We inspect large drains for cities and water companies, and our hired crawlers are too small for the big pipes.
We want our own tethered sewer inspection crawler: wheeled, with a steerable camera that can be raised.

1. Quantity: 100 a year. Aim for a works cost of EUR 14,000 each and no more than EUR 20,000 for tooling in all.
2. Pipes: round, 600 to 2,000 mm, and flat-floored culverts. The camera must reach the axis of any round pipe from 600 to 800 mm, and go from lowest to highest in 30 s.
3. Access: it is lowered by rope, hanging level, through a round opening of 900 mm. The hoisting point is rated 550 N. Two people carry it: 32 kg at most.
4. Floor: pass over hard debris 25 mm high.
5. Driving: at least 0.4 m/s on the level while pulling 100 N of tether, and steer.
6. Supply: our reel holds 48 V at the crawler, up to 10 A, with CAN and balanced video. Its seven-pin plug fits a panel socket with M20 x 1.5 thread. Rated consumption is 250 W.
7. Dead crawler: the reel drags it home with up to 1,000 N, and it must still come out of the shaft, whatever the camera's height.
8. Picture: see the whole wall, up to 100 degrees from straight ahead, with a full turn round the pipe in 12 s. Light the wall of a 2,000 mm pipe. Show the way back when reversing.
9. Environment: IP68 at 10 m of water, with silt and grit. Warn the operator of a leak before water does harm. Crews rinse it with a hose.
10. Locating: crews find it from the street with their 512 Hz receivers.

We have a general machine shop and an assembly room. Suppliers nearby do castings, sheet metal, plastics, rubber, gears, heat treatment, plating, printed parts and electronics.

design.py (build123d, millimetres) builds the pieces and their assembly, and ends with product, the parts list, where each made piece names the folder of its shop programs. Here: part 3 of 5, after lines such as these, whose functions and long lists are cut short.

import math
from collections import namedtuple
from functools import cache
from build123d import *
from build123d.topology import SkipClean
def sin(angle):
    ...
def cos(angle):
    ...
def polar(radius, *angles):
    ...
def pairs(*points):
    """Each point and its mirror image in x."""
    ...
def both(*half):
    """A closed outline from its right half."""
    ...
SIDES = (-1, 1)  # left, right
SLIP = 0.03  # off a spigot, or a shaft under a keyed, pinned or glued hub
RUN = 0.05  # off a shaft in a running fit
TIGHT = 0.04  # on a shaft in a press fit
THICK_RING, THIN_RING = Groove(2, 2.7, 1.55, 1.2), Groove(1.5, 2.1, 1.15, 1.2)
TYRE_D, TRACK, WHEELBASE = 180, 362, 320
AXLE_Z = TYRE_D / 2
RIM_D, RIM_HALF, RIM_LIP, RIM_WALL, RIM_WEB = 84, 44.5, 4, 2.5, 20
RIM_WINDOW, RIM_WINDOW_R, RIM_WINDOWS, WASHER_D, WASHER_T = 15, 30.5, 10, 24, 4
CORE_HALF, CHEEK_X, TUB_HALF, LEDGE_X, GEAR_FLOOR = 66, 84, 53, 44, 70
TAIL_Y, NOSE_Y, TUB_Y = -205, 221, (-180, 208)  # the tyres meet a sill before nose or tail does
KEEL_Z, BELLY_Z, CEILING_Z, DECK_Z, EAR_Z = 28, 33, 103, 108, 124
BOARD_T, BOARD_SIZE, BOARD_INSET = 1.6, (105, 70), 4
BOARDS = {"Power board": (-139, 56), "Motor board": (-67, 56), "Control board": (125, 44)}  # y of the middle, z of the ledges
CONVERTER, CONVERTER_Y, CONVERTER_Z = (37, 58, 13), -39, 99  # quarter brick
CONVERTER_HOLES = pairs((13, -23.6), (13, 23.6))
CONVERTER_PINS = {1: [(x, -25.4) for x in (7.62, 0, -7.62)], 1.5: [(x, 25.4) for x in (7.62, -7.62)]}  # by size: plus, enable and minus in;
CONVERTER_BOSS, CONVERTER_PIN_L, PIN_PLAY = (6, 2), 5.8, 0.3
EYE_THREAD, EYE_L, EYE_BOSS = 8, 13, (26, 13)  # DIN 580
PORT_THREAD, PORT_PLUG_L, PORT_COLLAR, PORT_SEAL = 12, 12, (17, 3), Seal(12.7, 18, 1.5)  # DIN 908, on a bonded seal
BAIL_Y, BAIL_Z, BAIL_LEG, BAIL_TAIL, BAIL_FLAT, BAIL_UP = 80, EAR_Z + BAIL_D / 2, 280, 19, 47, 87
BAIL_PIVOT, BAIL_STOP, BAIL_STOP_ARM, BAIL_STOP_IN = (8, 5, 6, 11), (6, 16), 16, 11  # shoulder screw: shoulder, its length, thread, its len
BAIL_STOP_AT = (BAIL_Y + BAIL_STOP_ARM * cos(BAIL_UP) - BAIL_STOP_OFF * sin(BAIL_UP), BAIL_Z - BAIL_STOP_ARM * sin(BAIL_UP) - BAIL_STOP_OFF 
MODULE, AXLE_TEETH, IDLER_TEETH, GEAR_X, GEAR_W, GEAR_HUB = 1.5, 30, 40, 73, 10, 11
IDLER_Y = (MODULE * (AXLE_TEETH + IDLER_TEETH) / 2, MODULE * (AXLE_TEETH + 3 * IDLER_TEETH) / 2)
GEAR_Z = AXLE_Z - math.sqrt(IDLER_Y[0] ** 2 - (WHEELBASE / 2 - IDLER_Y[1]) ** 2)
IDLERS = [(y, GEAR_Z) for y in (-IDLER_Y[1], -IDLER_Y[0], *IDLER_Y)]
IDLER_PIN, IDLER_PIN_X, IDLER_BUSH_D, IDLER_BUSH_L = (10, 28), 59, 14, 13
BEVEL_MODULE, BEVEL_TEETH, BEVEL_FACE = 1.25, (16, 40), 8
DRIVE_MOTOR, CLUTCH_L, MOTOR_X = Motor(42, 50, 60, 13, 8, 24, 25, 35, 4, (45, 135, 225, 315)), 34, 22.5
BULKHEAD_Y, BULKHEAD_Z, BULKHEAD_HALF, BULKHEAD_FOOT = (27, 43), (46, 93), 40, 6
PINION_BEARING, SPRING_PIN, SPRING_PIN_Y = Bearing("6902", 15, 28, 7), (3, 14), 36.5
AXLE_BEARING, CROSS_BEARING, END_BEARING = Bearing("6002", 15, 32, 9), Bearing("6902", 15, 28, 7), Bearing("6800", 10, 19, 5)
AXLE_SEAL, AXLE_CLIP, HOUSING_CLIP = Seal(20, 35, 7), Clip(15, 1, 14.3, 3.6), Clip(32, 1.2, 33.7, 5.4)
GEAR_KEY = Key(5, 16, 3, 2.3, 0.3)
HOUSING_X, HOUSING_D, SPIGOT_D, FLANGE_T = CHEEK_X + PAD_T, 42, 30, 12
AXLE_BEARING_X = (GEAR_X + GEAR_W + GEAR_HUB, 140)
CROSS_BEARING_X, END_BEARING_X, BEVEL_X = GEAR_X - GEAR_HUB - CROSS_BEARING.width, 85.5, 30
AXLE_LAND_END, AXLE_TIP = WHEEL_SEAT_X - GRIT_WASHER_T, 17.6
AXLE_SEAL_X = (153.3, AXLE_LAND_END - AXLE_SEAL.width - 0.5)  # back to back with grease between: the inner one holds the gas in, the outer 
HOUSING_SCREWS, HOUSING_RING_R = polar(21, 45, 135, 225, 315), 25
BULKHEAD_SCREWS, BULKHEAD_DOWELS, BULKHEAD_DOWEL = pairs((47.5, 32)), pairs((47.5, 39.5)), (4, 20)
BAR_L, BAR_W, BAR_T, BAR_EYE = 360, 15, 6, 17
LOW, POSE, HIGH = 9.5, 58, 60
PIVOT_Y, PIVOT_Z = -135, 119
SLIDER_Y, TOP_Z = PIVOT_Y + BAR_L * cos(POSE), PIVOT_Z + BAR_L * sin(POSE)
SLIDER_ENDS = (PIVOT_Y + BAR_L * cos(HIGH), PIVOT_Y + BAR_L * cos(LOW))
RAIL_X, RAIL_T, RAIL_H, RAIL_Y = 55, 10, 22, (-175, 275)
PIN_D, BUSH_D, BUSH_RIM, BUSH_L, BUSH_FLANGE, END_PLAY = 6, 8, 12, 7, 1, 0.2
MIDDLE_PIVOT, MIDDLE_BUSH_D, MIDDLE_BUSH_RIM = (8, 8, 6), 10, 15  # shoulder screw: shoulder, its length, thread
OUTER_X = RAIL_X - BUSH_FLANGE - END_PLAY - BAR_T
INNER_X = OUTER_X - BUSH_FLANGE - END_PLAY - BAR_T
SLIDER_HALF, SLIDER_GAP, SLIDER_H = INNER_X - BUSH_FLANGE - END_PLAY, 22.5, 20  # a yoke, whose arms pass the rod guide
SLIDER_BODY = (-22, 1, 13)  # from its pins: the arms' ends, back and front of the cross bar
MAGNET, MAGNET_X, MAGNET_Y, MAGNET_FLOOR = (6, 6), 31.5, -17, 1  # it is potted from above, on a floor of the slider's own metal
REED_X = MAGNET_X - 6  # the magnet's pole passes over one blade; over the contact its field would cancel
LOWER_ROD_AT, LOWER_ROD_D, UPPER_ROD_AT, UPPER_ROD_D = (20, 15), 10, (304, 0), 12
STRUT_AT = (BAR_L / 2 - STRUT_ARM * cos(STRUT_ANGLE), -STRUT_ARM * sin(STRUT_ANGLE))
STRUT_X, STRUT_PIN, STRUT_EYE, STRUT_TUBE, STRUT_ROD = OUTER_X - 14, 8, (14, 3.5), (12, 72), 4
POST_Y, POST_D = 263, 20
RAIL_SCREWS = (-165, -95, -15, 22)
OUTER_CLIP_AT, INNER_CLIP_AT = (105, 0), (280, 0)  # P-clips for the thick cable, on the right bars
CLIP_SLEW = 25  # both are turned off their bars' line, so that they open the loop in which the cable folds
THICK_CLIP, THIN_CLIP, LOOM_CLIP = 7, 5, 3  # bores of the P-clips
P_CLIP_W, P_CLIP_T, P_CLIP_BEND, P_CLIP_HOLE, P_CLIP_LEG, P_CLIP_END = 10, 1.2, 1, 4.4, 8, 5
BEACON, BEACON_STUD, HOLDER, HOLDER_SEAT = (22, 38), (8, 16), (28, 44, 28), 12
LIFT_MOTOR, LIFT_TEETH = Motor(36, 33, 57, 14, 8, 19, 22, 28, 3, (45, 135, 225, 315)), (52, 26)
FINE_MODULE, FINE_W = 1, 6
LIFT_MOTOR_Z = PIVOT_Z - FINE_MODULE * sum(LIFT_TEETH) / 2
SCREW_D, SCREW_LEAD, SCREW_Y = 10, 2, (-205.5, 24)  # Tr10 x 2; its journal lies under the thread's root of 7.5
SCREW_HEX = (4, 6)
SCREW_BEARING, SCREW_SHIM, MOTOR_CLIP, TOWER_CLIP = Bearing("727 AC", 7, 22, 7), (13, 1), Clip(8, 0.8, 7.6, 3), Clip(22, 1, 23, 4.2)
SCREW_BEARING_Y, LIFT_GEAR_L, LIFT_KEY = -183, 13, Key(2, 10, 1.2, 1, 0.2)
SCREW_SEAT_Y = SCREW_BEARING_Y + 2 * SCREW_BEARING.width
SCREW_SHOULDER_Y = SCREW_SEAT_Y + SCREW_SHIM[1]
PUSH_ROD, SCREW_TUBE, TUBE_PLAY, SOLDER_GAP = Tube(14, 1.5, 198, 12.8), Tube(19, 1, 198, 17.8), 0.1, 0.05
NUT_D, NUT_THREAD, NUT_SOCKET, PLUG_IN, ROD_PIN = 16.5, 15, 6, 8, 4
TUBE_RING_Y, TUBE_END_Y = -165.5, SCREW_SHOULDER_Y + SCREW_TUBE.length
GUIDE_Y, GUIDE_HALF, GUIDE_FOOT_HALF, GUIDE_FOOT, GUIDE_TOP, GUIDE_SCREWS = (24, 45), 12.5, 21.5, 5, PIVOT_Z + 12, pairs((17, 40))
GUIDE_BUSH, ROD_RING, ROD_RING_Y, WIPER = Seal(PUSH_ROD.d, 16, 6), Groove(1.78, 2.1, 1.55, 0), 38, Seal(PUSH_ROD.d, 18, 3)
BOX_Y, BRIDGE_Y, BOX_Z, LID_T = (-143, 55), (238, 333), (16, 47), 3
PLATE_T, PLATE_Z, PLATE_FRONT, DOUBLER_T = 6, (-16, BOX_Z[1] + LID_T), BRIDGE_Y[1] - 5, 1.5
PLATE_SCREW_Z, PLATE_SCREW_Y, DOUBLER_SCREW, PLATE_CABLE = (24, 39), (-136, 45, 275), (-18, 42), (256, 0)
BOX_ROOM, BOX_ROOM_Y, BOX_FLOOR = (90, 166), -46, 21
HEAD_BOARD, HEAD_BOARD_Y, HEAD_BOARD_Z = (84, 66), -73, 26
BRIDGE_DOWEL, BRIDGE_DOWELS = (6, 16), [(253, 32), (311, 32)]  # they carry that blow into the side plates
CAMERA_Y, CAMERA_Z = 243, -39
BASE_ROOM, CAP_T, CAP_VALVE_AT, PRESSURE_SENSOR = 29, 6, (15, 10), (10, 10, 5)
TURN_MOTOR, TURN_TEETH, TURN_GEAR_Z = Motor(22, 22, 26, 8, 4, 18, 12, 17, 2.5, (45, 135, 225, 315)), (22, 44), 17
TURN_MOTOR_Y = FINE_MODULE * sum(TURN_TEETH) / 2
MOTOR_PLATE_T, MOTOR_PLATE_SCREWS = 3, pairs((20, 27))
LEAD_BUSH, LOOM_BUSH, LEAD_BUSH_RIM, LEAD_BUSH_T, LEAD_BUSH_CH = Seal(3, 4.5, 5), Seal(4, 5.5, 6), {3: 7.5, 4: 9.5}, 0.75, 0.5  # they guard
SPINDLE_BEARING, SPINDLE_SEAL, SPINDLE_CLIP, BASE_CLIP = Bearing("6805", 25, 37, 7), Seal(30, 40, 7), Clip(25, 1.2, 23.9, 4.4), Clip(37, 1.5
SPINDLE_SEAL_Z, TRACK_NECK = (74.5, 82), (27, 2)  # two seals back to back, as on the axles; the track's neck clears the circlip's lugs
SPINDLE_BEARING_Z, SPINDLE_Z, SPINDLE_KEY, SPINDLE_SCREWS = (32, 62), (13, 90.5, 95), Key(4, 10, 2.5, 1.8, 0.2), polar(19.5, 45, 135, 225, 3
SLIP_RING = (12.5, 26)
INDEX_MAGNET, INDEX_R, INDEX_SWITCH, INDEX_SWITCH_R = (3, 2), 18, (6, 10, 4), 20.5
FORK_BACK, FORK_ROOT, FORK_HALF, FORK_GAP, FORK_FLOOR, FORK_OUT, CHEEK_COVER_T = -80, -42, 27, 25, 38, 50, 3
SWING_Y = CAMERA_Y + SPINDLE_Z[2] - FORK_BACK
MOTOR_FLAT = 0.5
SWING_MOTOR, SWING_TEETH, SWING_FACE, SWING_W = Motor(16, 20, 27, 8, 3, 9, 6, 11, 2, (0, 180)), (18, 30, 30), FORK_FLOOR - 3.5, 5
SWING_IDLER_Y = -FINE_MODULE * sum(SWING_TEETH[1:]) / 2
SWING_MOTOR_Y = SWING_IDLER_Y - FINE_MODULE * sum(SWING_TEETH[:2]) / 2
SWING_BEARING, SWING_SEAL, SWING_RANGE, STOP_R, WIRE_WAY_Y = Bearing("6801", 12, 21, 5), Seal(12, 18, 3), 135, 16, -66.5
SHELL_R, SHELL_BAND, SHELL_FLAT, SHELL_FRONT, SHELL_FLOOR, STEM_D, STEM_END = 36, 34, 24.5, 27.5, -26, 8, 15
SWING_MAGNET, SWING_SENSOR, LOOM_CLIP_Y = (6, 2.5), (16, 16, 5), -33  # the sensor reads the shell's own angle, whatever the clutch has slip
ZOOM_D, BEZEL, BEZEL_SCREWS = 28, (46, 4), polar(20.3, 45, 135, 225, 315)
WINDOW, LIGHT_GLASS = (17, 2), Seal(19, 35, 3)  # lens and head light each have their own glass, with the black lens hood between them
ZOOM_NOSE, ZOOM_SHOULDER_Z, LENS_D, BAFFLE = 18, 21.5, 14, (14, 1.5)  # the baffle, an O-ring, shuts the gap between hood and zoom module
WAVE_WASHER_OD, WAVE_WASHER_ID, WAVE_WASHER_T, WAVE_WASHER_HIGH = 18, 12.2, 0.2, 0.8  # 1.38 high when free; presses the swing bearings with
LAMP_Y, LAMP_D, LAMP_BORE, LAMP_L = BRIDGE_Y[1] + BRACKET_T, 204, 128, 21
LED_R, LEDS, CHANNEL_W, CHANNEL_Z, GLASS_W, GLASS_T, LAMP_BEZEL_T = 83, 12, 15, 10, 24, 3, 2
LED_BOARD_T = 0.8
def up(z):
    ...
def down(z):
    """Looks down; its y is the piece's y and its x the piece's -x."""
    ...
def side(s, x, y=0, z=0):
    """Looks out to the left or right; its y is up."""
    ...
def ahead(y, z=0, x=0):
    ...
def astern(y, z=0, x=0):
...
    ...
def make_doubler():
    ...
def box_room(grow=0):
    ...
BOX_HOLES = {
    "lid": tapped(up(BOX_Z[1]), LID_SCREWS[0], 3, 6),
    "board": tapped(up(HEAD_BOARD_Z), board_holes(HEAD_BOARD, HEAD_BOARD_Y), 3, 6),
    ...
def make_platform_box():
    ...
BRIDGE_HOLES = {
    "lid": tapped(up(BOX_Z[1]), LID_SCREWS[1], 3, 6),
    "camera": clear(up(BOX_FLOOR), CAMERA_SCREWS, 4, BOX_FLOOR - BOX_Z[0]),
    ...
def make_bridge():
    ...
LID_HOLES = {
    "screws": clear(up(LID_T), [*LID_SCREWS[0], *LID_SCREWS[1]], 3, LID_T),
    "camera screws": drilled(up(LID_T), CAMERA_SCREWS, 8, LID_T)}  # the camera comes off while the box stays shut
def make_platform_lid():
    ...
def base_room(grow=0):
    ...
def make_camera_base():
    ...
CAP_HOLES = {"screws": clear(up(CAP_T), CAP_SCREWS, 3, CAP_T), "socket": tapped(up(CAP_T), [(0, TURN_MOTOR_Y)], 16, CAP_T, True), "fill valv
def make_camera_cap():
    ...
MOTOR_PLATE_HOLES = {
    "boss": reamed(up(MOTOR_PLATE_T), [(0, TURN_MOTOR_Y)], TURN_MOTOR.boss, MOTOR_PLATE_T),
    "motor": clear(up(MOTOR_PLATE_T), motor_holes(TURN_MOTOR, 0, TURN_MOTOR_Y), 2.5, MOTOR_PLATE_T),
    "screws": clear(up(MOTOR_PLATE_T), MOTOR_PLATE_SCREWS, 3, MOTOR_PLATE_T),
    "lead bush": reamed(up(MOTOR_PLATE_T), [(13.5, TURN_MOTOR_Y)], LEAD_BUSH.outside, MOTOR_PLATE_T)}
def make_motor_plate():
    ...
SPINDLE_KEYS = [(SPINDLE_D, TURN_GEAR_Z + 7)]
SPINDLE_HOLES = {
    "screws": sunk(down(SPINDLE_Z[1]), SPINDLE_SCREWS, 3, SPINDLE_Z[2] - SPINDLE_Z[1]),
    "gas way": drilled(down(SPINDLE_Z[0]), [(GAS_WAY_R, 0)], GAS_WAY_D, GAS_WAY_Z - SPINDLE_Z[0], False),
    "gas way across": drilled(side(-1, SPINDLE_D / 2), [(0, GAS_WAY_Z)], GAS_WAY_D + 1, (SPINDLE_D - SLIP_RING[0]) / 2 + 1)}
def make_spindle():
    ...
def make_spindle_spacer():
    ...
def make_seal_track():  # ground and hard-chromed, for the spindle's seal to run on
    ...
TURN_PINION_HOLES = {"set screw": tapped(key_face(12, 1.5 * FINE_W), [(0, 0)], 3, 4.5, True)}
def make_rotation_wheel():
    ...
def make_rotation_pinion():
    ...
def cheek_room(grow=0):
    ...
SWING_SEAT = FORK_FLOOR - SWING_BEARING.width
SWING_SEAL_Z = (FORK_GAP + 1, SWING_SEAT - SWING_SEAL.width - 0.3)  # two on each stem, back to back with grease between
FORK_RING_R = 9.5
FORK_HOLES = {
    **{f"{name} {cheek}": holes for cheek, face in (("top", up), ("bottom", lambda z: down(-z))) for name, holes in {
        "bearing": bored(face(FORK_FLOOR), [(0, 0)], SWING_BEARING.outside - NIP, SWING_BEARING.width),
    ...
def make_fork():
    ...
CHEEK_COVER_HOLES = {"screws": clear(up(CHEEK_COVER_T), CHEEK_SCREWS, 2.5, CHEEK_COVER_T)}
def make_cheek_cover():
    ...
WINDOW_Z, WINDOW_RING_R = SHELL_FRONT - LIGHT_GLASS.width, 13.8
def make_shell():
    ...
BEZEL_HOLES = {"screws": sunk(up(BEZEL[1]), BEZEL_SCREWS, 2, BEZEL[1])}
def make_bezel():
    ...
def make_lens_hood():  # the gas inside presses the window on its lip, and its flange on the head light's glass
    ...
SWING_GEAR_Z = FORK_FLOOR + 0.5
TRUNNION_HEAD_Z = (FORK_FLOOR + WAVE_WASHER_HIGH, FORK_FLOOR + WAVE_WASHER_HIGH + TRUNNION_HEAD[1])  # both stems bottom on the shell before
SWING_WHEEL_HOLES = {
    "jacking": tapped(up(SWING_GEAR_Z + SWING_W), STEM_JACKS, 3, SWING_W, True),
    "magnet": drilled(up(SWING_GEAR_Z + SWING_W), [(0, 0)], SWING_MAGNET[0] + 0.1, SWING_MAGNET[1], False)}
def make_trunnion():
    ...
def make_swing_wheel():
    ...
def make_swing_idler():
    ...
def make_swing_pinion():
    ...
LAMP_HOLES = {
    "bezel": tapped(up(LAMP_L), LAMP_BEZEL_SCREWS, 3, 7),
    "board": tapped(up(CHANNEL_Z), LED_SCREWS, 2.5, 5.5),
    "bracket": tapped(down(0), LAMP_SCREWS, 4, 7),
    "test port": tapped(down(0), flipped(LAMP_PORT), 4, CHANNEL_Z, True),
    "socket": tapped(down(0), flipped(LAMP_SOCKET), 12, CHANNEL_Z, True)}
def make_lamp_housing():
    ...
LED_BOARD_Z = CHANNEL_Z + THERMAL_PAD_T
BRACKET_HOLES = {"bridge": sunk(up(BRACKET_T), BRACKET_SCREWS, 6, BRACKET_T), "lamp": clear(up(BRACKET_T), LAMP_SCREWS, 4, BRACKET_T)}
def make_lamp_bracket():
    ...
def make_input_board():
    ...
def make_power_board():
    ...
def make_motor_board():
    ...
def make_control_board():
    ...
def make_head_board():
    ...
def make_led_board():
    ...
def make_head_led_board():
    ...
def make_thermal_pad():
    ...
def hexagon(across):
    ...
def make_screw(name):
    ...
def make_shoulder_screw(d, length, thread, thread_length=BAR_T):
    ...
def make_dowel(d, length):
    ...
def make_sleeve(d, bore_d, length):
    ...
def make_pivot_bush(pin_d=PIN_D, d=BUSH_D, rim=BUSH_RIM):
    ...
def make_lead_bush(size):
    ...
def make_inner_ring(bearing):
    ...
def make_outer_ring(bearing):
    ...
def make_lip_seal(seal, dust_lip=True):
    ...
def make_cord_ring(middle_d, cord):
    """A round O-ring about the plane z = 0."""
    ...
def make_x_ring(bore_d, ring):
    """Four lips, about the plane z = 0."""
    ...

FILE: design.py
def make_wave_washer():
    wave = (WAVE_WASHER_HIGH - WAVE_WASHER_T) / 2
    rims = [Edge.make_spline([(d / 2 * cos(a), d / 2 * sin(a), wave + wave * cos(3 * a)) for a in range(0, 360, 10)], periodic=True) for d in (WAVE_WASHER_ID, WAVE_WASHER_OD)]
    with BuildPart() as washer:
        extrude(Face.make_surface_from_curves(*rims), amount=WAVE_WASHER_T, dir=(0, 0, 1))
    return washer.part


P_CLIP_HIGH = 2 * P_CLIP_T + 0.2


def make_p_clip(d):
    """The cable runs along y above the origin, the screw is toward +x."""
    r, b, upper = (d + P_CLIP_T) / 2, P_CLIP_BEND + P_CLIP_T / 2, P_CLIP_HIGH - P_CLIP_T / 2
    axis, end = d / 2 + P_CLIP_T, clip_reach(d) + P_CLIP_END
    fall = math.degrees(math.asin((axis - upper - b) / (r + b)))
    knee = (r + b) * cos(fall)
    with BuildPart() as clip:
        with BuildLine(Plane.XZ) as path:
            Line((end, P_CLIP_T / 2), (0, P_CLIP_T / 2))
            CenterArc((0, axis), r, -90, -270 - fall)
            CenterArc((knee, upper + b), b, 180 - fall, 90 + fall)
            Line((knee, upper), (end, upper))
        with BuildSketch(Plane(origin=(end, 0, P_CLIP_T / 2), x_dir=(0, 1, 0), z_dir=(-1, 0, 0))):
            Rectangle(P_CLIP_W, P_CLIP_T)
        sweep(path=path.line)
        cut(up(P_CLIP_HIGH) * disc(P_CLIP_HOLE, at=(clip_reach(d), 0)), P_CLIP_HIGH)
        fillet(clip.edges().filter_by(Axis.Z).group_by(Axis.X)[-1], 0.4 * P_CLIP_W)
    return clip.part

def make_circlip(clip):
    way = 1 if clip.groove < clip.d else -1  # on a shaft, in a bore
    r = clip.groove / 2
    with BuildPart() as ring:
        with BuildSketch():
            add(band(r + way * 0.3 * clip.lug, 0.6 * clip.lug))
            with Locations(*pairs((0.1 * clip.d + clip.lug / 2, -math.sqrt((r + way * (clip.lug / 2 + 0.05)) ** 2 - (0.1 * clip.d + clip.lug / 2) ** 2)))):
                Circle(clip.lug / 2)
                Circle(clip.lug / 5, mode=Mode.SUBTRACT)
            Rectangle(0.2 * clip.d + 0.3, clip.d, align=(Align.CENTER, Align.MAX), mode=Mode.SUBTRACT)
        extrude(amount=clip.thick)
    return ring.part


def make_key(key):
    with BuildPart() as piece:
        extrude(oblong(key.length, key.width), key.width)
        chamfer(piece.edges().filter_by(Plane.XY), key.edge)
    return piece.part


def ring_path(room, ring):
    return room(ring.land + ring.width / 2).face().outer_wire()


def make_o_ring(room, ring):
    """Lies in a groove that is cut into the face z = 0."""
    path = ring_path(room, ring).moved(Pos(0, 0, -ring.depth / 2))
    with BuildPart() as cord:
        sweep(Plane(path @ 0, z_dir=path % 0) * disc(ring.cord), path)
    return cord.part


def make_motor_case(motor, clutch=0):
    """Gearbox, motor and encoder behind the face z = 0, or behind the clutch."""
    ends = [-clutch - motor.gearbox - motor.can - motor.encoder, -clutch - motor.gearbox - motor.can, -clutch - motor.gearbox, -clutch]
    with BuildPart() as case:
        revolve(turned(Turned(steps(ends[0], (0.85 * motor.d, ends[1]), (motor.d - 1.8, ends[2]), (motor.d, ends[3])))), Axis.Z)
        if not clutch:
            motor_nose(motor)
    return case.part


def motor_nose(motor):
    extrude(disc(motor.boss - SLIP), min(2.5, motor.d / 10))
    cut(up(3) * disc(motor.shaft + 0.1), 9)
    with Locations(*motor_holes(motor)):
        Cylinder(motor.screw / 2, 2 * motor.screw, align=(Align.CENTER, Align.CENTER, Align.MAX), mode=Mode.SUBTRACT)


def make_clutch():
    with BuildPart() as clutch:
        revolve(turned(Turned(steps(-CLUTCH_L, (DRIVE_MOTOR.d, 8 - CLUTCH_L), (DRIVE_MOTOR.d - 2, -10), (DRIVE_MOTOR.d, 0)))), Axis.Z)
        motor_nose(DRIVE_MOTOR)
    return clutch.part


def make_motor_shaft(motor, flat):
    r = motor.shaft / 2
    with BuildPart() as shaft:
        revolve(turned(Turned(steps(-6, (motor.shaft - SLIP, motor.out)))), Axis.Z)
        cut(up(motor.out) * outline((r - flat, -r), (r, -r), (r, r), (r - flat, r)), 0.7 * motor.out)
    return shaft.part


LIFT_GEAR_Y = SCREW_BEARING_Y - LIFT_GEAR_L
SCREW_THREAD_Y, END_WASHER_T = LIFT_GEAR_Y + 0.3, 1.6  # the end nut clamps pinion and bearings, and carries the lift's pull


def make_lift_motor_shaft():
    back = TUB_Y[0] - LIFT_GEAR_Y
    with BuildPart() as shaft:
        revolve(turned(Turned(steps(-6, (LIFT_MOTOR.shaft, 2.6), (11, back - LIFT_GEAR_L), *clip_lands(MOTOR_CLIP, back, LIFT_MOTOR.shaft - SLIP, False), (LIFT_MOTOR.shaft - SLIP, LIFT_MOTOR.out)))), Axis.Z)
        keyseat(LIFT_MOTOR.shaft, LIFT_KEY, back - LIFT_GEAR_L / 2)
    return shaft.part


def make_lead_screw():
    journal, (tail, end) = SCREW_BEARING.bore, SCREW_Y
    with BuildPart() as screw:
        revolve(turned(Turned(steps(tail, (6, SCREW_THREAD_Y), (journal - SLIP, SCREW_BEARING_Y), (journal, SCREW_SHOULDER_Y)))), Axis.Z)
        extrude(up(SCREW_SHOULDER_Y) * disc(SCREW_D), end - SCREW_SHOULDER_Y)  # the thread, at its major diameter; its square end bears on the shim ring
        extrude(down(tail) * hexagon(SCREW_HEX[0]), SCREW_HEX[1])
        keyseat(journal, LIFT_KEY, LIFT_GEAR_Y + LIFT_GEAR_L / 2)
    return screw.part


def make_lock_nut():  # ISO 7040 M6
    with BuildPart() as nut:
        extrude(hexagon(10), 5.2)
        revolve(section((0, 5.2), (4.7, 5.2), (4, 7), (0, 7)), Axis.Z)
        cut(up(7) * disc(6), 7)
    return nut.part


def make_lead_nut():
    """The thread lies below z = 0, the socket for the push rod above."""
    return make_turned(Turned(steps(-NUT_THREAD, (NUT_D, NUT_SOCKET)), [(d / 2, z) for d, ends in ((SCREW_D + 0.1, (-NUT_THREAD, 0)), (PUSH_ROD.d + SOLDER_GAP, (0, NUT_SOCKET))) for z in ends]))


def make_bevel(count, other, hub_d, front, back):
    """A straight bevel gear with its apex at the origin and its hub toward +z."""
    cone = math.degrees(math.atan2(count, other))
    length, m = BEVEL_MODULE * math.hypot(count, other) / 2, BEVEL_MODULE
    virtual, small = m * count / 2 / cos(cone), 1 - BEVEL_FACE / length
    at = lambda high, f=1: (f * (length * sin(cone) + high * cos(cone)), f * (length * cos(cone) - high * sin(cone)))
    thick = lambda high: math.pi * m / 4 - 0.07 - high * math.tan(math.radians(20)) - 2 * max(high, 0) ** 2 / virtual + min(high, 0) * (0.2 if count < other else 0)
    flank = [(thick(high), high) for high in (-1.6 * m, -0.5 * m, 0, 0.5 * m, m)]
    ends = [Plane((at(0, f)[0], 0, at(0, f)[1]), x_dir=(0, 1, 0), z_dir=(-sin(cone), 0, -cos(cone))) * outline(*both(*[(f * x, f * y) for x, y in flank])) for f in (1, small)]
    with BuildPart() as tooth:
        loft(ends, ruled=True)
    root, rim = -1.25 * m, at(-2.4 * m)
    with BuildPart() as wheel:
        revolve(section((0, front), (at(-2.4 * m, small)[0], front), at(root, small), at(root), rim, (hub_d / 2, rim[1]), (hub_d / 2, back), (0, back)), Axis.Z)
        with PolarLocations(0, count):
            add(tooth.part)
    return wheel.part


BEVEL_HALF_PITCH = 180 / BEVEL_TEETH[0]


def make_bevel_pinion():
    hub, back = PINION_BEARING.bore, BULKHEAD_Y[1] - 3
    with BuildPart() as pinion:
        add(make_bevel(*BEVEL_TEETH, hub, 18.5, back))
        cut(up(back) * disc(DRIVE_MOTOR.shaft), back)
        cut(Rot(0, 0, -BEVEL_HALF_PITCH) * (key_face(hub, SPRING_PIN_Y) * disc(SPRING_PIN[0])), hub)
    return pinion.part


def make_drive_shaft():
    with BuildPart() as shaft:
        revolve(turned(Turned(steps(-6, (DRIVE_MOTOR.shaft - SLIP, DRIVE_MOTOR.out)))), Axis.Z)
        cut(key_face(DRIVE_MOTOR.shaft, BULKHEAD_Y[1] - SPRING_PIN_Y) * disc(SPRING_PIN[0]), DRIVE_MOTOR.shaft)
    return shaft.part


def make_spring_pin():
    d, length = SPRING_PIN
    with BuildPart() as tube:
        revolve(turned(Turned(steps(-length, (d, 0)), [(0.3 * d, -length), (0.3 * d, 0)])), Axis.Z)
        cut(outline(*both((0.06 * d, -d), (0.06 * d, 0))), length)
    return tube.part


def make_bevel_wheel():
    back = CROSS_BEARING_X - MOTOR_X
    with BuildPart() as wheel:
        add(make_bevel(*BEVEL_TEETH[::-1], 24, BEVEL_X - MOTOR_X, back))
        cut(up(back) * disc(26, 21.5), 1)
        cut(up(back) * disc(HUB_D), back)
        broach(HUB_D, GEAR_KEY, 0, back)
    return wheel.part


def strut_eye():
    extrude(side(1, 0) * disc(STRUT_EYE[0], STRUT_PIN + 0.1), STRUT_EYE[1] / 2, both=True)


def make_strut_tube():
    """The eye at the origin, the tube toward +z."""
    with BuildPart() as tube:
        strut_eye()
        extrude(up(5) * disc(STRUT_EYE[1] - 0.2), 6)
        revolve(turned(Turned(steps(10, (STRUT_TUBE[0], 10 + STRUT_TUBE[1])))), Axis.Z)
        cut(up(10 + STRUT_TUBE[1]) * disc(STRUT_ROD + 0.1), STRUT_TUBE[1] - 4)
    return tube.part


def make_strut_rod():
    with BuildPart() as rod:
        strut_eye()
        extrude(up(5) * disc(STRUT_EYE[1] - 0.2), 6)
        revolve(turned(Turned(steps(10, (7, 18), (STRUT_ROD, 88)))), Axis.Z)
    return rod.part


def make_fitting(thread, length, across, lands, passage=0, passage_deep=None):
    """A gland, socket or valve: thread below z = 0, a hexagon, then round lands."""
    with BuildPart() as fitting:
        revolve(turned(Turned(steps(-length, (thread, 0), *lands))), Axis.Z)
        extrude(hexagon(across), 3.5)
        if passage:
            cut(up(lands[-1][1]) * disc(passage), passage_deep or lands[-1][1] + length)
    return fitting.part


def make_gland():
    return make_fitting(12, 7, 15, [(12, 5.5), (16, 16), (13, 21)], 6.5)


def make_grommet():
    r = PLATE_HOLES["lamp cable"].d / 2
    with BuildPart() as grommet:
        revolve(section((r - 1.5, -1.5), (r + 1.5, -1.5), (r + 1.5, 0), (r, 0), (r, PLATE_T), (r + 1.5, PLATE_T), (r + 0.5, PLATE_T + 1.5), (r - 1.5, PLATE_T + 1.5)), Axis.Z)
    return grommet.part


def make_tether_socket():
    with BuildPart() as socket:
        add(make_fitting(20, 14, 24, [(22, 18)], 17, 11))
        with Locations(*[(x, y, 7) for x, y in [(0, 0), *polar(5, *range(0, 360, 60))]]):
            Cylinder(0.8, 8, align=(Align.CENTER, Align.CENTER, Align.MIN))
        with Locations((0, -8, 7)):
            Box(3, 3, 10, align=(Align.CENTER, Align.CENTER, Align.MIN))  # key
    return socket.part


def make_port_plug():
    with BuildPart() as plug:
        revolve(turned(Turned(steps(-PORT_PLUG_L, (PORT_THREAD, 0), PORT_COLLAR))), Axis.Z)
        cut(up(PORT_COLLAR[1]) * hexagon(6), 7)
    return plug.part


def make_towing_eye():
    with BuildPart() as eye:
        revolve(turned(Turned(steps(-EYE_L, (EYE_THREAD, 0), (20, 6)))), Axis.Z)
        with Locations((0, 0, 18.2)):
            Torus(14, 4, rotation=(90, 0, 0))
    return eye.part


def make_block(size, radius=1):
    with BuildPart() as block:
        extrude(panel(size[0] / 2, (-size[1] / 2, size[1] / 2), radius), size[2])
    return block.part


CONVERTER_HIGH = CONVERTER[2] + CONVERTER_BOSS[1]
CONVERTER_UNIT_HOLES = {"screws": drilled(up(CONVERTER_HIGH), CONVERTER_HOLES, 3.4, CONVERTER_HIGH)}


def make_converter():
    with BuildPart() as brick:
        add(make_block(CONVERTER, 2))
        for at in CONVERTER_HOLES:
            extrude(disc(CONVERTER_BOSS[0], at=at), CONVERTER_HIGH)
        for d, points in CONVERTER_PINS.items():
            for at in points:
                extrude(disc(d, at=at), CONVERTER[2] + CONVERTER_PIN_L)
        drill(CONVERTER_UNIT_HOLES)
    return brick.part


def make_slip_ring_rotor():
    with BuildPart() as rotor:
        revolve(turned(Turned(steps(-1, (16, 0), (SLIP_RING[0] - 0.1, SLIP_RING[1])))), Axis.Z)
        cut(down(-1) * disc(5.1), 8)
    return rotor.part


def make_slip_ring_stator():
    with BuildPart() as stator:
        revolve(turned(Turned(steps(2 - SPINDLE_Z[0], (12, -1.2), (5, 7)))), Axis.Z)
        extrude(up(2 - SPINDLE_Z[0]) * oblong(8, 3), -5)
    return stator.part


ZOOM_FRONT = WINDOW_Z - 0.8 * BAFFLE[1]


def make_zoom_module():
    with BuildPart() as module:
        revolve(turned(Turned(steps(SHELL_FLOOR, (ZOOM_D, ZOOM_SHOULDER_Z), (ZOOM_NOSE, ZOOM_FRONT)))), Axis.Z)
        cut(up(ZOOM_FRONT) * disc(LENS_D), 1.5)
        cut(up(ZOOM_SHOULDER_Z) * outline(*both((ZOOM_D, -ZOOM_D), (ZOOM_D, -10))), ZOOM_SHOULDER_Z - SHELL_FLOOR)  # its leads and the head light's pass here
    return module.part


# ---------------------------------------------------------------- where things stand

HANDS = ("left", "right")
CORNERS = [(s, y) for s in SIDES for y in (-WHEELBASE / 2, WHEELBASE / 2)]
WHEELS = [f"{hand} {end} wheel" for hand in HANDS for end in ("rear", "front")]
FLIP = Rot(180, 0, 0)


def along(z):
    return Pos(0, 0, z)


def train(way):
    """Angles of the two idlers and the axle gear on one side of the drive gear."""
    level, rise = 90 - 90 * way, math.degrees(math.atan2(AXLE_Z - GEAR_Z, way * (WHEELBASE / 2 - IDLER_Y[1])))
    first = meshed(0, AXLE_TEETH, level, IDLER_TEETH)
    second = meshed(first, IDLER_TEETH, level, IDLER_TEETH)
    return first, second, meshed(second, IDLER_TEETH, rise, AXLE_TEETH)


def across(s, x, thick):
    """The x from which a plate that serves both sides is laid."""
    return x if s > 0 else -x - thick


def outer_bar(x=0):
    return Plane((x, PIVOT_Y, PIVOT_Z), x_dir=(0, cos(POSE), sin(POSE)), z_dir=(1, 0, 0))


def inner_bar(x=0):
    return Plane((x, SLIDER_Y, PIVOT_Z), x_dir=(0, -cos(POSE), sin(POSE)), z_dir=(1, 0, 0))


def pin(bar, point):
    """y and z of a point on a bar."""
    return tuple((bar().location * Pos(*point)).position)[1:]


def outward(x, at):
    return [side(s, x, *at).location for s in SIDES]


def each(places, *holes, lift=0):
    return [place * spot for place in places for h in holes for spot in spots(h, lift)]


def from_behind(places, holes):
    return [p * FLIP for p in each(places, holes, lift=-holes.depth)]


OUTER_FOOT, INNER_FOOT, OUTER_TOP, INNER_TOP = (PIVOT_Y, PIVOT_Z), (SLIDER_Y, PIVOT_Z), (SLIDER_Y, TOP_Z), (PIVOT_Y, TOP_Z)
CROSSING, LOWER_TIE, UPPER_TIE, STRUT_FOOT = pin(outer_bar, (BAR_L / 2, 0)), pin(outer_bar, LOWER_ROD_AT), pin(inner_bar, UPPER_ROD_AT), pin(outer_bar, STRUT_AT)
STRUT_WAY = tuple(Vector(0, UPPER_TIE[0] - STRUT_FOOT[0], UPPER_TIE[1] - STRUT_FOOT[1]).normalized())
CAMERA_AXIS_Z = TOP_Z + CAMERA_Z


if __name__ == "__main__":
    here = [Location()]
    covers = [side(s, CHEEK_X).location for s in SIDES]
    housings = [side(s, 0, y, AXLE_Z).location for s, y in CORNERS]
    axles = [h * Rot(0, 0, train(math.copysign(1, s * y))[2]) for h, (s, y) in zip(housings, CORNERS)]
    wheels = [a * along(TRACK / 2) for a in axles]
    idlers = [side(s, 0, y, z).location * Rot(0, 0, train(math.copysign(1, s * y))[abs(y) > IDLER_Y[0]]) for s in SIDES for y, z in IDLERS]
    crosses = outward(0, (0, GEAR_Z))
    drives = [astern(BULKHEAD_Y[1], GEAR_Z, s * MOTOR_X).location for s in SIDES]
    pinions = [ahead(0, GEAR_Z, s * MOTOR_X).location * Rot(0, 0, BEVEL_HALF_PITCH - 90) for s in SIDES]
    belly, tail = along(BELLY_Z), astern(TAIL_Y).location
    boards = [down(z).location * Pos(0, y) for y, z in BOARDS.values()]
    converter = down(CONVERTER_Z).location * Pos(0, CONVERTER_Y)
    input_board = converter * along(CONVERTER_HIGH)
    screw_axis, lift_motor = ahead(0, PIVOT_Z).location, astern(TUB_Y[0], LIFT_MOTOR_Z).location
    lift_turn = meshed(0, LIFT_TEETH[1], 270, LIFT_TEETH[0])
    lift_shaft = lift_motor * Rot(0, 0, 180 - lift_turn)
    lift_back = TUB_Y[0] - LIFT_GEAR_Y
    rails = [side(1, across(s, RAIL_X, RAIL_T), 0, PIVOT_Z).location for s in SIDES]
    slider = Pos(0, *INNER_FOOT)
    magnet_well = SLIDER_HOLES["magnet"]
    potting = magnet_well.depth - MAGNET[1]
    rod_end = slider * ahead(SLIDER_BODY[1]).location * Rot(0, 0, 90)
    rod_foot = rod_end * along(-PUSH_ROD.length)
    holder = inner_bar().location * Pos(*UPPER_ROD_AT) * Rot(0, 0, LOW - 90)
    clips = [bar(x + BAR_T).location * Pos(*at) * Rot(0, 0, slew - 90) * Pos(-clip_reach(THICK_CLIP), 0)
             for bar, x, at, slew in ((outer_bar, OUTER_X, OUTER_CLIP_AT, -CLIP_SLEW), (inner_bar, INNER_X, INNER_CLIP_AT, CLIP_SLEW))]
    holder_clip = each([holder], HOLDER_HOLES["cable clip"])[0] * Rot(0, 0, 180 + LOW) * Pos(-clip_reach(THIN_CLIP), 0)  # along the inner bars
    platform = along(TOP_Z)
    plates = [platform * side(1, across(s, RAIL_X, PLATE_T)).location for s in SIDES]
    lid, head_board = platform * along(BOX_Z[1]), platform * Pos(0, HEAD_BOARD_Y, HEAD_BOARD_Z)
    camera, cap = ahead(CAMERA_Y, CAMERA_AXIS_Z).location, astern(CAMERA_Y, CAMERA_AXIS_Z).location
    motor_plate = camera * along(BASE_ROOM - MOTOR_PLATE_T)
    turn_motor = camera * Pos(0, TURN_MOTOR_Y, BASE_ROOM)
    turn_shaft = turn_motor * Rot(0, 0, meshed(0, TURN_TEETH[1], 90, TURN_TEETH[0])) * FLIP
    turn_pinion = turn_shaft * along(BASE_ROOM - TURN_GEAR_Z - FINE_W)
    fork = Pos(0, SWING_Y, CAMERA_AXIS_Z)
    cheeks = [fork, fork * down(0).location]
    shell = fork * ahead(0).location
    loom_clip = cheeks[1] * Pos(0, LOOM_CLIP_Y, FORK_FLOOR)
    idler_turn = meshed(0, SWING_TEETH[2], 270, SWING_TEETH[1])
    swing_motor = fork * Pos(0, SWING_MOTOR_Y, SWING_FACE)
    swing_shaft = swing_motor * Rot(0, 0, meshed(idler_turn, SWING_TEETH[1], 270, SWING_TEETH[0]))
    lamp, bracket = ahead(LAMP_Y, CAMERA_AXIS_Z).location, ahead(BRIDGE_Y[1], CAMERA_AXIS_Z).location
    reflector = lamp * along(LED_BOARD_Z + LED_BOARD_T)

    SCREWS = {  # all A4 stainless and set in medium thread locker; the wheel screws, which come out on site, have a nylon patch instead
        "Belly screw": "ISO10642 M4x12", "Cover screw": "ISO4762 M4x14", "Housing screw": "ISO10642 M4x16", "Tail screw": "ISO4762 M4x16", "Bulkhead screw": "ISO4762 M5x14",
        "Drive screw": "ISO7380 M4x22", "Lift motor screw": "ISO4762 M3x10", "Converter screw": "ISO4762 M3x22", "Board screw": "ISO4762 M3x6",
        "Wheel screw": "ISO4762 M6x16", "Rail screw": "ISO4762 M5x30", "Rod screw": "ISO7380 M5x14", "Guide screw": "ISO4762 M4x12", "Clip screw": "ISO7380 M4x8", "Holder set screw": "ISO4026 M4x8",
        "Plate screw": "ISO4762 M5x14", "Doubler screw": "ISO7380 M5x16", "Doubler end screw": "ISO7380 M4x6", "Lid screw": "ISO7380 M3x8", "Camera screw": "ISO4762 M4x12",
        "Cap screw": "ISO4762 M3x12", "Motor plate screw": "ISO7380 M3x8", "Rotation motor screw": "ISO4762 M2.5x6", "Rotation set screw": "ISO4026 M3x4", "Spindle screw": "ISO10642 M3x10",
        "Swing motor screw": "ISO10642 M2x6", "Cheek screw": "ISO7380 M2.5x8", "Bezel screw": "ISO10642 M2x8", "Bracket screw": "ISO10642 M6x20", "Lamp screw": "ISO4762 M4x16",
        "Reflector screw": "ISO10642 M2.5x10", "Lamp bezel screw": "ISO7380 M3x8"}

    def laid(piece, places):
        return [place * piece for place in places]

    def screws(name, places):
        return laid(make_screw(SCREWS[name]), places)

    def shifted(places, *heights):
        return [place * along(z) for place in places for z in heights]

    def keyed(places, *seats, key=None):
        return [place * key_face(*seat).location * along(-key.in_shaft if key else 0) for place in places for seat in seats]

    def back_to_back(places, seal, seats):
        return [seat for place in places for seat in (place * along(seats[0] + seal.width) * FLIP, place * along(seats[1]))]

    def plate_side(x, points):
        return [side(s, x, y, TOP_Z + z).location for s in SIDES for y, z in points]

    axle_bearings, cross_bearings, end_bearings = shifted(housings, *AXLE_BEARING_X), shifted(crosses, CROSS_BEARING_X), shifted(crosses, END_BEARING_X)
    screw_bearings, spindle_bearings = shifted([screw_axis], SCREW_BEARING_Y, SCREW_BEARING_Y + SCREW_BEARING.width), shifted([camera], *SPINDLE_BEARING_Z)
    swing_bearings, pinion_bearings = shifted(cheeks, SWING_SEAT), shifted(pinions, BULKHEAD_Y[0])
    glands = [*each(here, HULL_HOLES["glands"]), *each([platform], BOX_HOLES["floor glands"], BOX_HOLES["front glands"])]
    assembly = Compound(children=[
        make_hull(),  # Hull-1
        belly * make_belly_plate(),  # Belly plate-1
        belly * make_o_ring(tub_room, THICK_RING),  # Belly O-ring-1
        *screws("Belly screw", each([belly], BELLY_HOLES["screws"])),  # Belly screw
        *laid(make_side_cover(), covers),  # Side cover
        *laid(make_o_ring(gear_room, THICK_RING), [c * down(0).location for c in covers]),  # Cover O-ring
        *screws("Cover screw", each(covers, COVER_HOLES["screws"])),  # Cover screw
        tail * make_tail_plate(),  # Tail plate-1
        tail * down(0).location * make_o_ring(tail_room, THICK_RING),  # Tail O-ring-1
        *screws("Tail screw", each([tail], TAIL_HOLES["screws"])),  # Tail screw
        *laid(make_tether_socket(), each([tail], TAIL_HOLES["tether socket"])),  # Tether socket
        *laid(make_fitting(16, 16, 19, [(18, 9)], 11, 1.5), each([tail], TAIL_HOLES["rear camera"])),  # Rear camera
        *laid(make_fitting(8, 8, 11, [(7.7, 8), (9.5, 18)]), each([tail], TAIL_HOLES["fill valve"]) + each([platform], BOX_HOLES["fill valve"]) + each([cap], CAP_HOLES["fill valve"])),  # Fill valve
        *laid(make_towing_eye(), each([tail], TAIL_HOLES["towing eye"])),  # Towing eye
        *laid(make_sleeve(PORT_SEAL.outside, PORT_SEAL.bore, PORT_SEAL.width), each([tail], TAIL_HOLES["hand drive"])),  # Port seal
        *laid(make_port_plug(), each([tail], TAIL_HOLES["hand drive"], lift=PORT_SEAL.width)),  # Port plug
        Pos(0, BAIL_Y, BAIL_Z) * make_bail(),  # Bail-1
        *laid(make_shoulder_screw(*BAIL_PIVOT), outward(CHEEK_X + BAIL_PIVOT[1], (BAIL_Y, BAIL_Z))),  # Bail pivot
        *laid(make_dowel(*BAIL_STOP), outward(CHEEK_X - BAIL_STOP_IN, BAIL_STOP_AT)),  # Bail stop
        *laid(make_gland(), glands),  # Gland
        *laid(make_power_board(), boards[:1]),  # Power board
        *laid(make_motor_board(), boards[1:2]),  # Motor board
        *laid(make_control_board(), boards[2:]),  # Control board
        *screws("Board screw", [b * Pos(x, y, BOARD_T) for b, size in zip([*boards, head_board], [BOARD_SIZE] * 3 + [HEAD_BOARD]) for x, y in board_holes(size)]),  # Board screw
        converter * make_converter(),  # Converter-1
        input_board * make_input_board(),  # Input board-1
        *screws("Converter screw", each([converter], CONVERTER_UNIT_HOLES["screws"], lift=BOARD_T)),  # Converter screw
        *laid(make_block((20, 6, 4)), [down(CEILING_Z).location * Pos(-REED_X, y + MAGNET_Y) for y in SLIDER_ENDS]),  # Reed switch
        *laid(make_block((40, 24, 7), 4), [down(CEILING_Z).location * Pos(0, 120), platform * Pos(-16, 5, BOX_FLOOR)]),  # Desiccant
        make_motor_bulkhead(),  # Motor bulkhead-1
        *screws("Bulkhead screw", each(here, BULKHEAD_HOLES["feet"])),  # Bulkhead screw
        *laid(make_dowel(*BULKHEAD_DOWEL), each(here, HULL_HOLES["bulkhead dowels"], lift=-BULKHEAD_FOOT)),  # Bulkhead dowel
        *laid(make_motor_case(DRIVE_MOTOR, CLUTCH_L), drives),  # Drive motor
        *laid(make_clutch(), drives),  # Drive clutch
        *laid(make_drive_shaft(), [d * Rot(0, 0, 90) for d in drives]),  # Drive shaft
        *screws("Drive screw", each(here, BULKHEAD_HOLES["motors"])),  # Drive screw
        *laid(make_bevel_pinion(), pinions),  # Bevel pinion
        *laid(make_spring_pin(), keyed([p * Rot(0, 0, -BEVEL_HALF_PITCH) for p in pinions], (SPRING_PIN[1], SPRING_PIN_Y))),  # Pinion pin
        *laid(make_outer_ring(PINION_BEARING), pinion_bearings),  # Pinion bearing outer ring
        *laid(make_inner_ring(PINION_BEARING), pinion_bearings),  # Pinion bearing inner ring
        *laid(make_bevel_wheel(), shifted(crosses, MOTOR_X)),  # Bevel wheel
        *laid(make_cross_shaft(), crosses),  # Cross shaft
        *laid(make_key(GEAR_KEY), keyed(axles, *AXLE_KEYS, key=GEAR_KEY) + keyed(crosses, *CROSS_KEYS, key=GEAR_KEY)),  # Key
        *laid(make_circlip(AXLE_CLIP), shifted(axles, GEAR_X - AXLE_CLIP.thick) + shifted(crosses, BEVEL_X - AXLE_CLIP.thick, GEAR_X + GEAR_W)),  # Shaft circlip
        *laid(make_outer_ring(CROSS_BEARING), cross_bearings),  # Cross bearing outer ring
        *laid(make_inner_ring(CROSS_BEARING), cross_bearings),  # Cross bearing inner ring
        *laid(make_outer_ring(END_BEARING), end_bearings),  # End bearing outer ring
        *laid(make_inner_ring(END_BEARING), end_bearings),  # End bearing inner ring
        *laid(make_axle_gear(), shifted(axles, GEAR_X) + [c * along(GEAR_X + GEAR_W) * FLIP for c in crosses]),  # Axle gear
        *laid(make_idler(), shifted(idlers, GEAR_X)),  # Idler
        *laid(make_idler_bush(), shifted(idlers, GEAR_FLOOR + 0.5)),  # Idler bush
        *laid(make_dowel(*IDLER_PIN), shifted(idlers, IDLER_PIN_X)),  # Idler pin
        *laid(make_axle_housing(), housings),  # Axle housing
        *laid(make_o_ring(round_room(HOUSING_RING_R), THIN_RING), [h * down(HOUSING_X).location for h in housings]),  # Housing O-ring
        *screws("Housing screw", [h * down(CHEEK_X).location * Pos(*p) for h in housings for p in HOUSING_SCREWS]),  # Housing screw
        *laid(make_outer_ring(AXLE_BEARING), axle_bearings),  # Axle bearing outer ring
        *laid(make_inner_ring(AXLE_BEARING), axle_bearings),  # Axle bearing inner ring
        *laid(make_axle_spacer(), shifted(housings, AXLE_BEARING_X[0] + AXLE_BEARING.width)),  # Axle spacer
        *laid(make_circlip(HOUSING_CLIP), shifted(housings, AXLE_SHOULDER_X)),  # Housing circlip

        *laid(make_lip_seal(AXLE_SEAL), back_to_back(housings, AXLE_SEAL, AXLE_SEAL_X)),  # Axle seal
        *laid(make_axle(), axles),  # Axle
        *laid(make_grit_washer(), shifted(axles, AXLE_LAND_END)),  # Grit washer
        *laid(make_rim(), wheels),  # Rim
        *laid(make_tyre(), wheels),  # Tyre
        *laid(make_wheel_washer(), shifted(wheels, RIM_WEB / 2)),  # Wheel washer
        *screws("Wheel screw", shifted(wheels, RIM_WEB / 2 + WASHER_T)),  # Wheel screw
        lift_motor * make_motor_case(LIFT_MOTOR),  # Lift motor-1
        lift_shaft * make_lift_motor_shaft(),  # Lift motor shaft-1
        *screws("Lift motor screw", each(here, HULL_HOLES["lift motor"])),  # Lift motor screw
        ahead(LIFT_GEAR_Y, LIFT_MOTOR_Z).location * Rot(0, 0, lift_turn) * make_lift_wheel(),  # Lift wheel-1
        screw_axis * along(LIFT_GEAR_Y) * make_lift_pinion(),  # Lift pinion-1
        *laid(make_key(LIFT_KEY), keyed([lift_shaft], (LIFT_MOTOR.shaft, lift_back - LIFT_GEAR_L / 2), key=LIFT_KEY) + keyed([screw_axis], (SCREW_BEARING.bore, LIFT_GEAR_Y + LIFT_GEAR_L / 2), key=LIFT_KEY)),  # Lift key
        lift_shaft * along(lift_back) * make_circlip(MOTOR_CLIP),  # Lift circlip-1
        astern(LIFT_GEAR_Y, PIVOT_Z).location * make_sleeve(12, 6.4, END_WASHER_T),  # End washer-1
        astern(LIFT_GEAR_Y - END_WASHER_T, PIVOT_Z).location * make_lock_nut(),  # End nut-1
        screw_axis * make_lead_screw(),  # Lead screw-1
        *laid(make_outer_ring(SCREW_BEARING), screw_bearings),  # Screw bearing outer ring
        *laid(make_inner_ring(SCREW_BEARING), screw_bearings),  # Screw bearing inner ring
        screw_axis * along(SCREW_BEARING_Y - TOWER_CLIP.thick) * make_circlip(TOWER_CLIP),  # Tower circlip-1
        screw_axis * along(SCREW_SEAT_Y) * make_sleeve(SCREW_SHIM[0], SCREW_BEARING.bore + 0.05, SCREW_SHIM[1]),  # Shim ring-1
        rod_foot * make_lead_nut(),  # Lead nut-1
        rod_foot * make_push_rod(),  # Push rod-1
        rod_end * along(-PLUG_IN) * make_rod_plug(),  # Rod plug-1
        screw_axis * along(SCREW_SHOULDER_Y) * make_screw_tube(),  # Screw tube-1
        screw_axis * along(TUBE_RING_Y + THIN_RING.width / 2) * make_cord_ring(SCREW_TUBE.d + THIN_RING.depth, THIN_RING.cord),  # Tube O-ring-1
        make_rod_guide(),  # Rod guide-1
        screw_axis * along(TUBE_END_Y) * make_sleeve(GUIDE_BUSH.outside + TIGHT, GUIDE_BUSH.bore + 2 * RUN, GUIDE_BUSH.width),  # Guide bush-1
        screw_axis * along(ROD_RING_Y + ROD_RING.width / 2) * make_x_ring(PUSH_ROD.d, ROD_RING),  # Rod seal-1
        screw_axis * along(GUIDE_Y[1] - WIPER.width) * make_lip_seal(WIPER, dust_lip=False),  # Rod wiper-1
        *screws("Guide screw", each(here, GUIDE_HOLES["screws"])),  # Guide screw
        slider * make_slider(),  # Slider-1
        *laid(make_dowel(ROD_PIN, SLIDER_H), each([slider], SLIDER_HOLES["rod pin"], lift=-SLIDER_H)),  # Rod pin
        *laid(make_sleeve(MAGNET[0], 0, MAGNET[1]), each([slider], magnet_well, lift=-magnet_well.depth)),  # Magnet
        *laid(make_sleeve(magnet_well.d - SOLDER_GAP, 0, potting), each([slider], magnet_well, lift=-potting)),  # Magnet potting
        *laid(make_dowel(PIN_D, 35), outward(SLIDER_HALF - SLIDER_HOLES["left pin"].depth, INNER_FOOT)),  # Slider pin
        *laid(make_base_rail(), rails),  # Base rail
        *screws("Rail screw", [Pos(s * (RAIL_X + RAIL_T / 2), y, DECK_Z + RAIL_H) for s in SIDES for y in RAIL_SCREWS] + [Pos(s * (RAIL_X + RAIL_T / 2), POST_Y, DECK_Z) * FLIP for s in SIDES]),  # Rail screw
        *laid(make_rest_post(), [Pos(s * (RAIL_X + RAIL_T / 2), POST_Y, DECK_Z + RAIL_H) for s in SIDES]),  # Rest post
        *laid(make_outer_bar(), [outer_bar(across(s, OUTER_X, BAR_T)).location for s in SIDES]),  # Outer bar
        *laid(make_inner_bar(), [inner_bar(across(s, INNER_X, BAR_T)).location for s in SIDES]),  # Inner bar
        *laid(make_dowel(PIN_D, 16), outward(OUTER_X, OUTER_FOOT) + outward(OUTER_X, OUTER_TOP)),  # Bar pin
        *laid(make_pivot_bush(), outward(RAIL_X, OUTER_FOOT) + outward(INNER_X, INNER_FOOT) + outward(RAIL_X, INNER_TOP)),  # Pivot bush
        *laid(make_pivot_bush(MIDDLE_PIVOT[0], MIDDLE_BUSH_D, MIDDLE_BUSH_RIM), outward(OUTER_X, CROSSING)),  # Middle bush
        *laid(make_sleeve(12, PIN_D + 0.2, 7), outward(INNER_X + BAR_T + END_PLAY, INNER_FOOT) + outward(INNER_X + BAR_T + END_PLAY, INNER_TOP)),  # Pivot sleeve
        *laid(make_shoulder_screw(*MIDDLE_PIVOT), outward(INNER_X + BAR_T + MIDDLE_PIVOT[1], CROSSING)),  # Middle pivot
        *laid(make_dowel(PIN_D, 22), outward(INNER_X, INNER_TOP)),  # Top pivot
        *laid(make_slider_shoe(), outward(RAIL_X - END_PLAY / 2, INNER_FOOT)),  # Slider shoe
        *laid(make_top_shoe(), outward(RAIL_X, OUTER_TOP)),  # Top shoe
        side(1, 0, *LOWER_TIE).location * make_lower_rod(),  # Lower rod-1
        side(1, 0, *UPPER_TIE).location * make_upper_rod(),  # Upper rod-1
        *screws("Rod screw", outward(OUTER_X + BAR_T, LOWER_TIE) + outward(INNER_X + BAR_T, UPPER_TIE)),  # Rod screw
        *laid(make_strut_rod(), [Plane((s * STRUT_X, *STRUT_FOOT), x_dir=(1, 0, 0), z_dir=STRUT_WAY).location for s in SIDES]),  # Gas spring rod
        *laid(make_strut_tube(), [Plane((s * STRUT_X, *UPPER_TIE), x_dir=(1, 0, 0), z_dir=STRUT_WAY).location * FLIP for s in SIDES]),  # Gas spring tube
        *laid(make_shoulder_screw(STRUT_PIN, 16, 6), [p * FLIP for p in outward(OUTER_X - 16, STRUT_FOOT)]),  # Gas spring pin
        *laid(make_sleeve(12, STRUT_PIN + 0.2, 12), outward(OUTER_X - 12, STRUT_FOOT)),  # Long sleeve
        *laid(make_sleeve(12, STRUT_PIN + 0.2, 5), outward(INNER_X - 5, UPPER_TIE)),  # Short sleeve
        *laid(make_p_clip(THICK_CLIP), clips),  # Cable clip
        holder_clip * make_p_clip(THIN_CLIP),  # Thin cable clip-1
        loom_clip * make_p_clip(LOOM_CLIP),  # Loom clip-1
        *screws("Clip screw", [c * Pos(clip_reach(d), 0, P_CLIP_HIGH) for c, d in zip([*clips, holder_clip, loom_clip], (THICK_CLIP, THICK_CLIP, THIN_CLIP, LOOM_CLIP))]),  # Clip screw
        holder * make_beacon_holder(),  # Beacon holder-1
        *screws("Holder set screw", each([holder], HOLDER_HOLES["set screw"], lift=-RUN / 2)),  # Holder set screw
        *laid(make_turned(Turned(steps(-BEACON_STUD[1], (BEACON_STUD[0], 0), BEACON))), each([holder], HOLDER_HOLES["beacon"])),  # Beacon
        platform * make_platform_box(),  # Platform box-1
        platform * make_bridge(),  # Bridge-1
        lid * make_platform_lid(),  # Platform lid-1
        lid * make_o_ring(box_room, THIN_RING),  # Lid O-ring-1
        *screws("Lid screw", each([lid], LID_HOLES["screws"])),  # Lid screw
        head_board * make_head_board(),  # Head board-1
        *laid(make_side_plate(), plates),  # Side plate
        plates[1] * Pos(*PLATE_CABLE) * make_grommet(),  # Grommet-1
        *laid(make_doubler(), [platform * side(1, across(s, RAIL_X + PLATE_T, DOUBLER_T)).location for s in SIDES]),  # Doubler
        *screws("Plate screw", plate_side(RAIL_X + PLATE_T, plate_screws(*PLATE_SCREW_Y[1:]))),  # Plate screw
        *laid(make_dowel(*BRIDGE_DOWEL), plate_side(RAIL_X + PLATE_T - BRIDGE_DOWEL[1], BRIDGE_DOWELS)),  # Bridge dowel
        *screws("Doubler screw", plate_side(RAIL_X + PLATE_T + DOUBLER_T, plate_screws(PLATE_SCREW_Y[0]))),  # Doubler screw
        *screws("Doubler end screw", plate_side(RAIL_X + PLATE_T + DOUBLER_T, [DOUBLER_SCREW])),  # Doubler end screw
        camera * make_camera_base(),  # Camera base-1
        *screws("Camera screw", each([platform], BRIDGE_HOLES["camera"])),  # Camera screw
        cap * make_camera_cap(),  # Camera cap-1
        cap * down(0).location * make_o_ring(base_room, THIN_RING),  # Cap O-ring-1
        *screws("Cap screw", each([cap], CAP_HOLES["screws"])),  # Cap screw
        *laid(make_fitting(16, 10, 19, [(16, 10), (18.5, 26), (13, 42)], 6, 10), each([cap], CAP_HOLES["socket"])),  # Camera plug
        motor_plate * make_motor_plate(),  # Motor plate-1
        *screws("Motor plate screw", from_behind([motor_plate], MOTOR_PLATE_HOLES["screws"])),  # Motor plate screw
        *laid(make_lead_bush(LEAD_BUSH), from_behind([motor_plate], MOTOR_PLATE_HOLES["lead bush"])),  # Lead bush
        turn_motor * FLIP * make_motor_case(TURN_MOTOR),  # Rotation motor-1
        turn_shaft * make_motor_shaft(TURN_MOTOR, MOTOR_FLAT),  # Rotation motor shaft-1
        *screws("Rotation motor screw", from_behind([motor_plate], MOTOR_PLATE_HOLES["motor"])),  # Rotation motor screw
        turn_pinion * make_rotation_pinion(),  # Rotation pinion-1
        *screws("Rotation set screw", each([turn_pinion], TURN_PINION_HOLES["set screw"], lift=-0.5)),  # Rotation set screw
        camera * along(TURN_GEAR_Z) * make_rotation_wheel(),  # Rotation wheel-1
        camera * Pos(-INDEX_R, 0, TURN_GEAR_Z + FINE_W - INDEX_MAGNET[1]) * make_sleeve(INDEX_MAGNET[0], 0, INDEX_MAGNET[1]),  # Index magnet-1
        camera * Pos(-INDEX_SWITCH_R, 0, BASE_ROOM) * FLIP * make_block(INDEX_SWITCH),  # Index switch-1
        *laid(make_block((24, 12, 5), 3), [camera * Pos(0, -14), loom_clip * Pos(-10.5, 3) * Rot(0, 0, 90)]),  # Camera desiccant
        camera * Pos(*CAP_VALVE_AT) * make_block(PRESSURE_SENSOR),  # Pressure sensor-1
        camera * make_spindle(),  # Spindle-1
        camera * make_seal_track(),  # Seal track-1
        *laid(make_key(SPINDLE_KEY), keyed([camera], *SPINDLE_KEYS, key=SPINDLE_KEY)),  # Spindle key
        camera * along(TURN_GEAR_Z - SPINDLE_CLIP.thick) * make_circlip(SPINDLE_CLIP),  # Spindle circlip-1
        *laid(make_outer_ring(SPINDLE_BEARING), spindle_bearings),  # Spindle bearing outer ring
        *laid(make_inner_ring(SPINDLE_BEARING), spindle_bearings),  # Spindle bearing inner ring
        camera * along(SPINDLE_BEARING_Z[0] + SPINDLE_BEARING.width) * make_spindle_spacer(),  # Spindle spacer-1
        camera * along(SPINDLE_BEARING_Z[1] + SPINDLE_BEARING.width) * make_circlip(BASE_CLIP),  # Base circlip-1
        *laid(make_lip_seal(SPINDLE_SEAL), back_to_back([camera], SPINDLE_SEAL, SPINDLE_SEAL_Z)),  # Spindle seal
        camera * along(SPINDLE_Z[0]) * make_slip_ring_rotor(),  # Slip ring rotor-1
        camera * along(SPINDLE_Z[0]) * make_slip_ring_stator(),  # Slip ring stator-1
        *screws("Spindle screw", each([camera], SPINDLE_HOLES["screws"])),  # Spindle screw
        fork * make_fork(),  # Fork-1
        fork * astern(FORK_BACK).location * make_o_ring(round_room(FORK_RING_R), THIN_RING),  # Fork O-ring-1
        *laid(make_cheek_cover(), shifted(cheeks, FORK_OUT)),  # Cheek cover
        *laid(make_o_ring(cheek_room, THIN_RING), [c * down(FORK_OUT).location for c in cheeks]),  # Cheek O-ring
        *screws("Cheek screw", each(shifted(cheeks, FORK_OUT), CHEEK_COVER_HOLES["screws"])),  # Cheek screw
        *laid(make_outer_ring(SWING_BEARING), swing_bearings),  # Swing bearing outer ring
        *laid(make_inner_ring(SWING_BEARING), swing_bearings),  # Swing bearing inner ring
        *laid(make_lip_seal(SWING_SEAL), back_to_back(cheeks, SWING_SEAL, SWING_SEAL_Z)),  # Swing seal
        swing_motor * make_motor_case(SWING_MOTOR),  # Swing motor-1
        swing_shaft * make_motor_shaft(SWING_MOTOR, MOTOR_FLAT),  # Swing motor shaft-1
        *screws("Swing motor screw", each([fork], FORK_HOLES["motor"])),  # Swing motor screw
        swing_shaft * along(SWING_GEAR_Z - SWING_FACE) * make_swing_pinion(),  # Swing pinion-1
        fork * Pos(0, SWING_IDLER_Y, SWING_GEAR_Z) * Rot(0, 0, idler_turn) * make_swing_idler(),  # Swing idler-1
        *laid(make_dowel(4, 16), each([fork], FORK_HOLES["idler pin"], lift=-6)),  # Swing idler pin
        *laid(make_dowel(3, 16), each([fork], FORK_HOLES["stop pin"], lift=-16)),  # Stop pin
        fork * make_swing_wheel(),  # Swing wheel-1
        *laid(make_sleeve(SWING_MAGNET[0], 0, SWING_MAGNET[1]), each([fork], SWING_WHEEL_HOLES["magnet"], lift=-SWING_MAGNET[1])),  # Swing magnet
        fork * along(FORK_OUT) * FLIP * make_block(SWING_SENSOR),  # Swing sensor-1
        cheeks[1] * make_trunnion(),  # Trunnion-1
        cheeks[1] * along(TRUNNION_HEAD_Z[1]) * make_lead_bush(LOOM_BUSH),  # Loom bush-1
        cheeks[1] * along(FORK_FLOOR) * make_wave_washer(),  # Wave washer-1
        shell * make_shell(),  # Shell-1
        shell * make_zoom_module(),  # Zoom module-1
        shell * along(ZOOM_SHOULDER_Z) * make_head_led_board(),  # Head LED board-1
        shell * along((ZOOM_FRONT + WINDOW_Z) / 2) * make_cord_ring(sum(BAFFLE), BAFFLE[1]),  # Baffle-1
        shell * along(WINDOW_Z) * make_o_ring(round_room(WINDOW_RING_R), THIN_RING),  # Window O-ring-1
        shell * along(WINDOW_Z) * make_sleeve(WINDOW[0], 0, WINDOW[1]),  # Window-1
        shell * along(WINDOW_Z) * make_lens_hood(),  # Lens hood-1
        shell * along(WINDOW_Z) * make_sleeve(LIGHT_GLASS.outside, LIGHT_GLASS.bore, LIGHT_GLASS.width),  # Head light glass-1
        shell * along(SHELL_FRONT) * make_bezel(),  # Bezel-1
        *screws("Bezel screw", each([shell * along(SHELL_FRONT)], BEZEL_HOLES["screws"])),  # Bezel screw
        bracket * make_lamp_bracket(),  # Lamp bracket-1
        *screws("Bracket screw", each([bracket], BRACKET_HOLES["bridge"])),  # Bracket screw
        *screws("Lamp screw", from_behind([bracket], BRACKET_HOLES["lamp"])),  # Lamp screw
        lamp * make_lamp_housing(),  # Lamp housing-1
        *laid(make_fitting(12, 8, 15, [(12, 10), (15, 24), (11, 42)], 5, 10), each([lamp], LAMP_HOLES["socket"])),  # Lamp plug
        *laid(make_screw("ISO4762 M4x8"), each([lamp], LAMP_HOLES["test port"])),  # Lamp port screw
        lamp * along(CHANNEL_Z) * make_thermal_pad(),  # Thermal pad-1
        lamp * along(LED_BOARD_Z) * make_led_board(),  # LED board-1
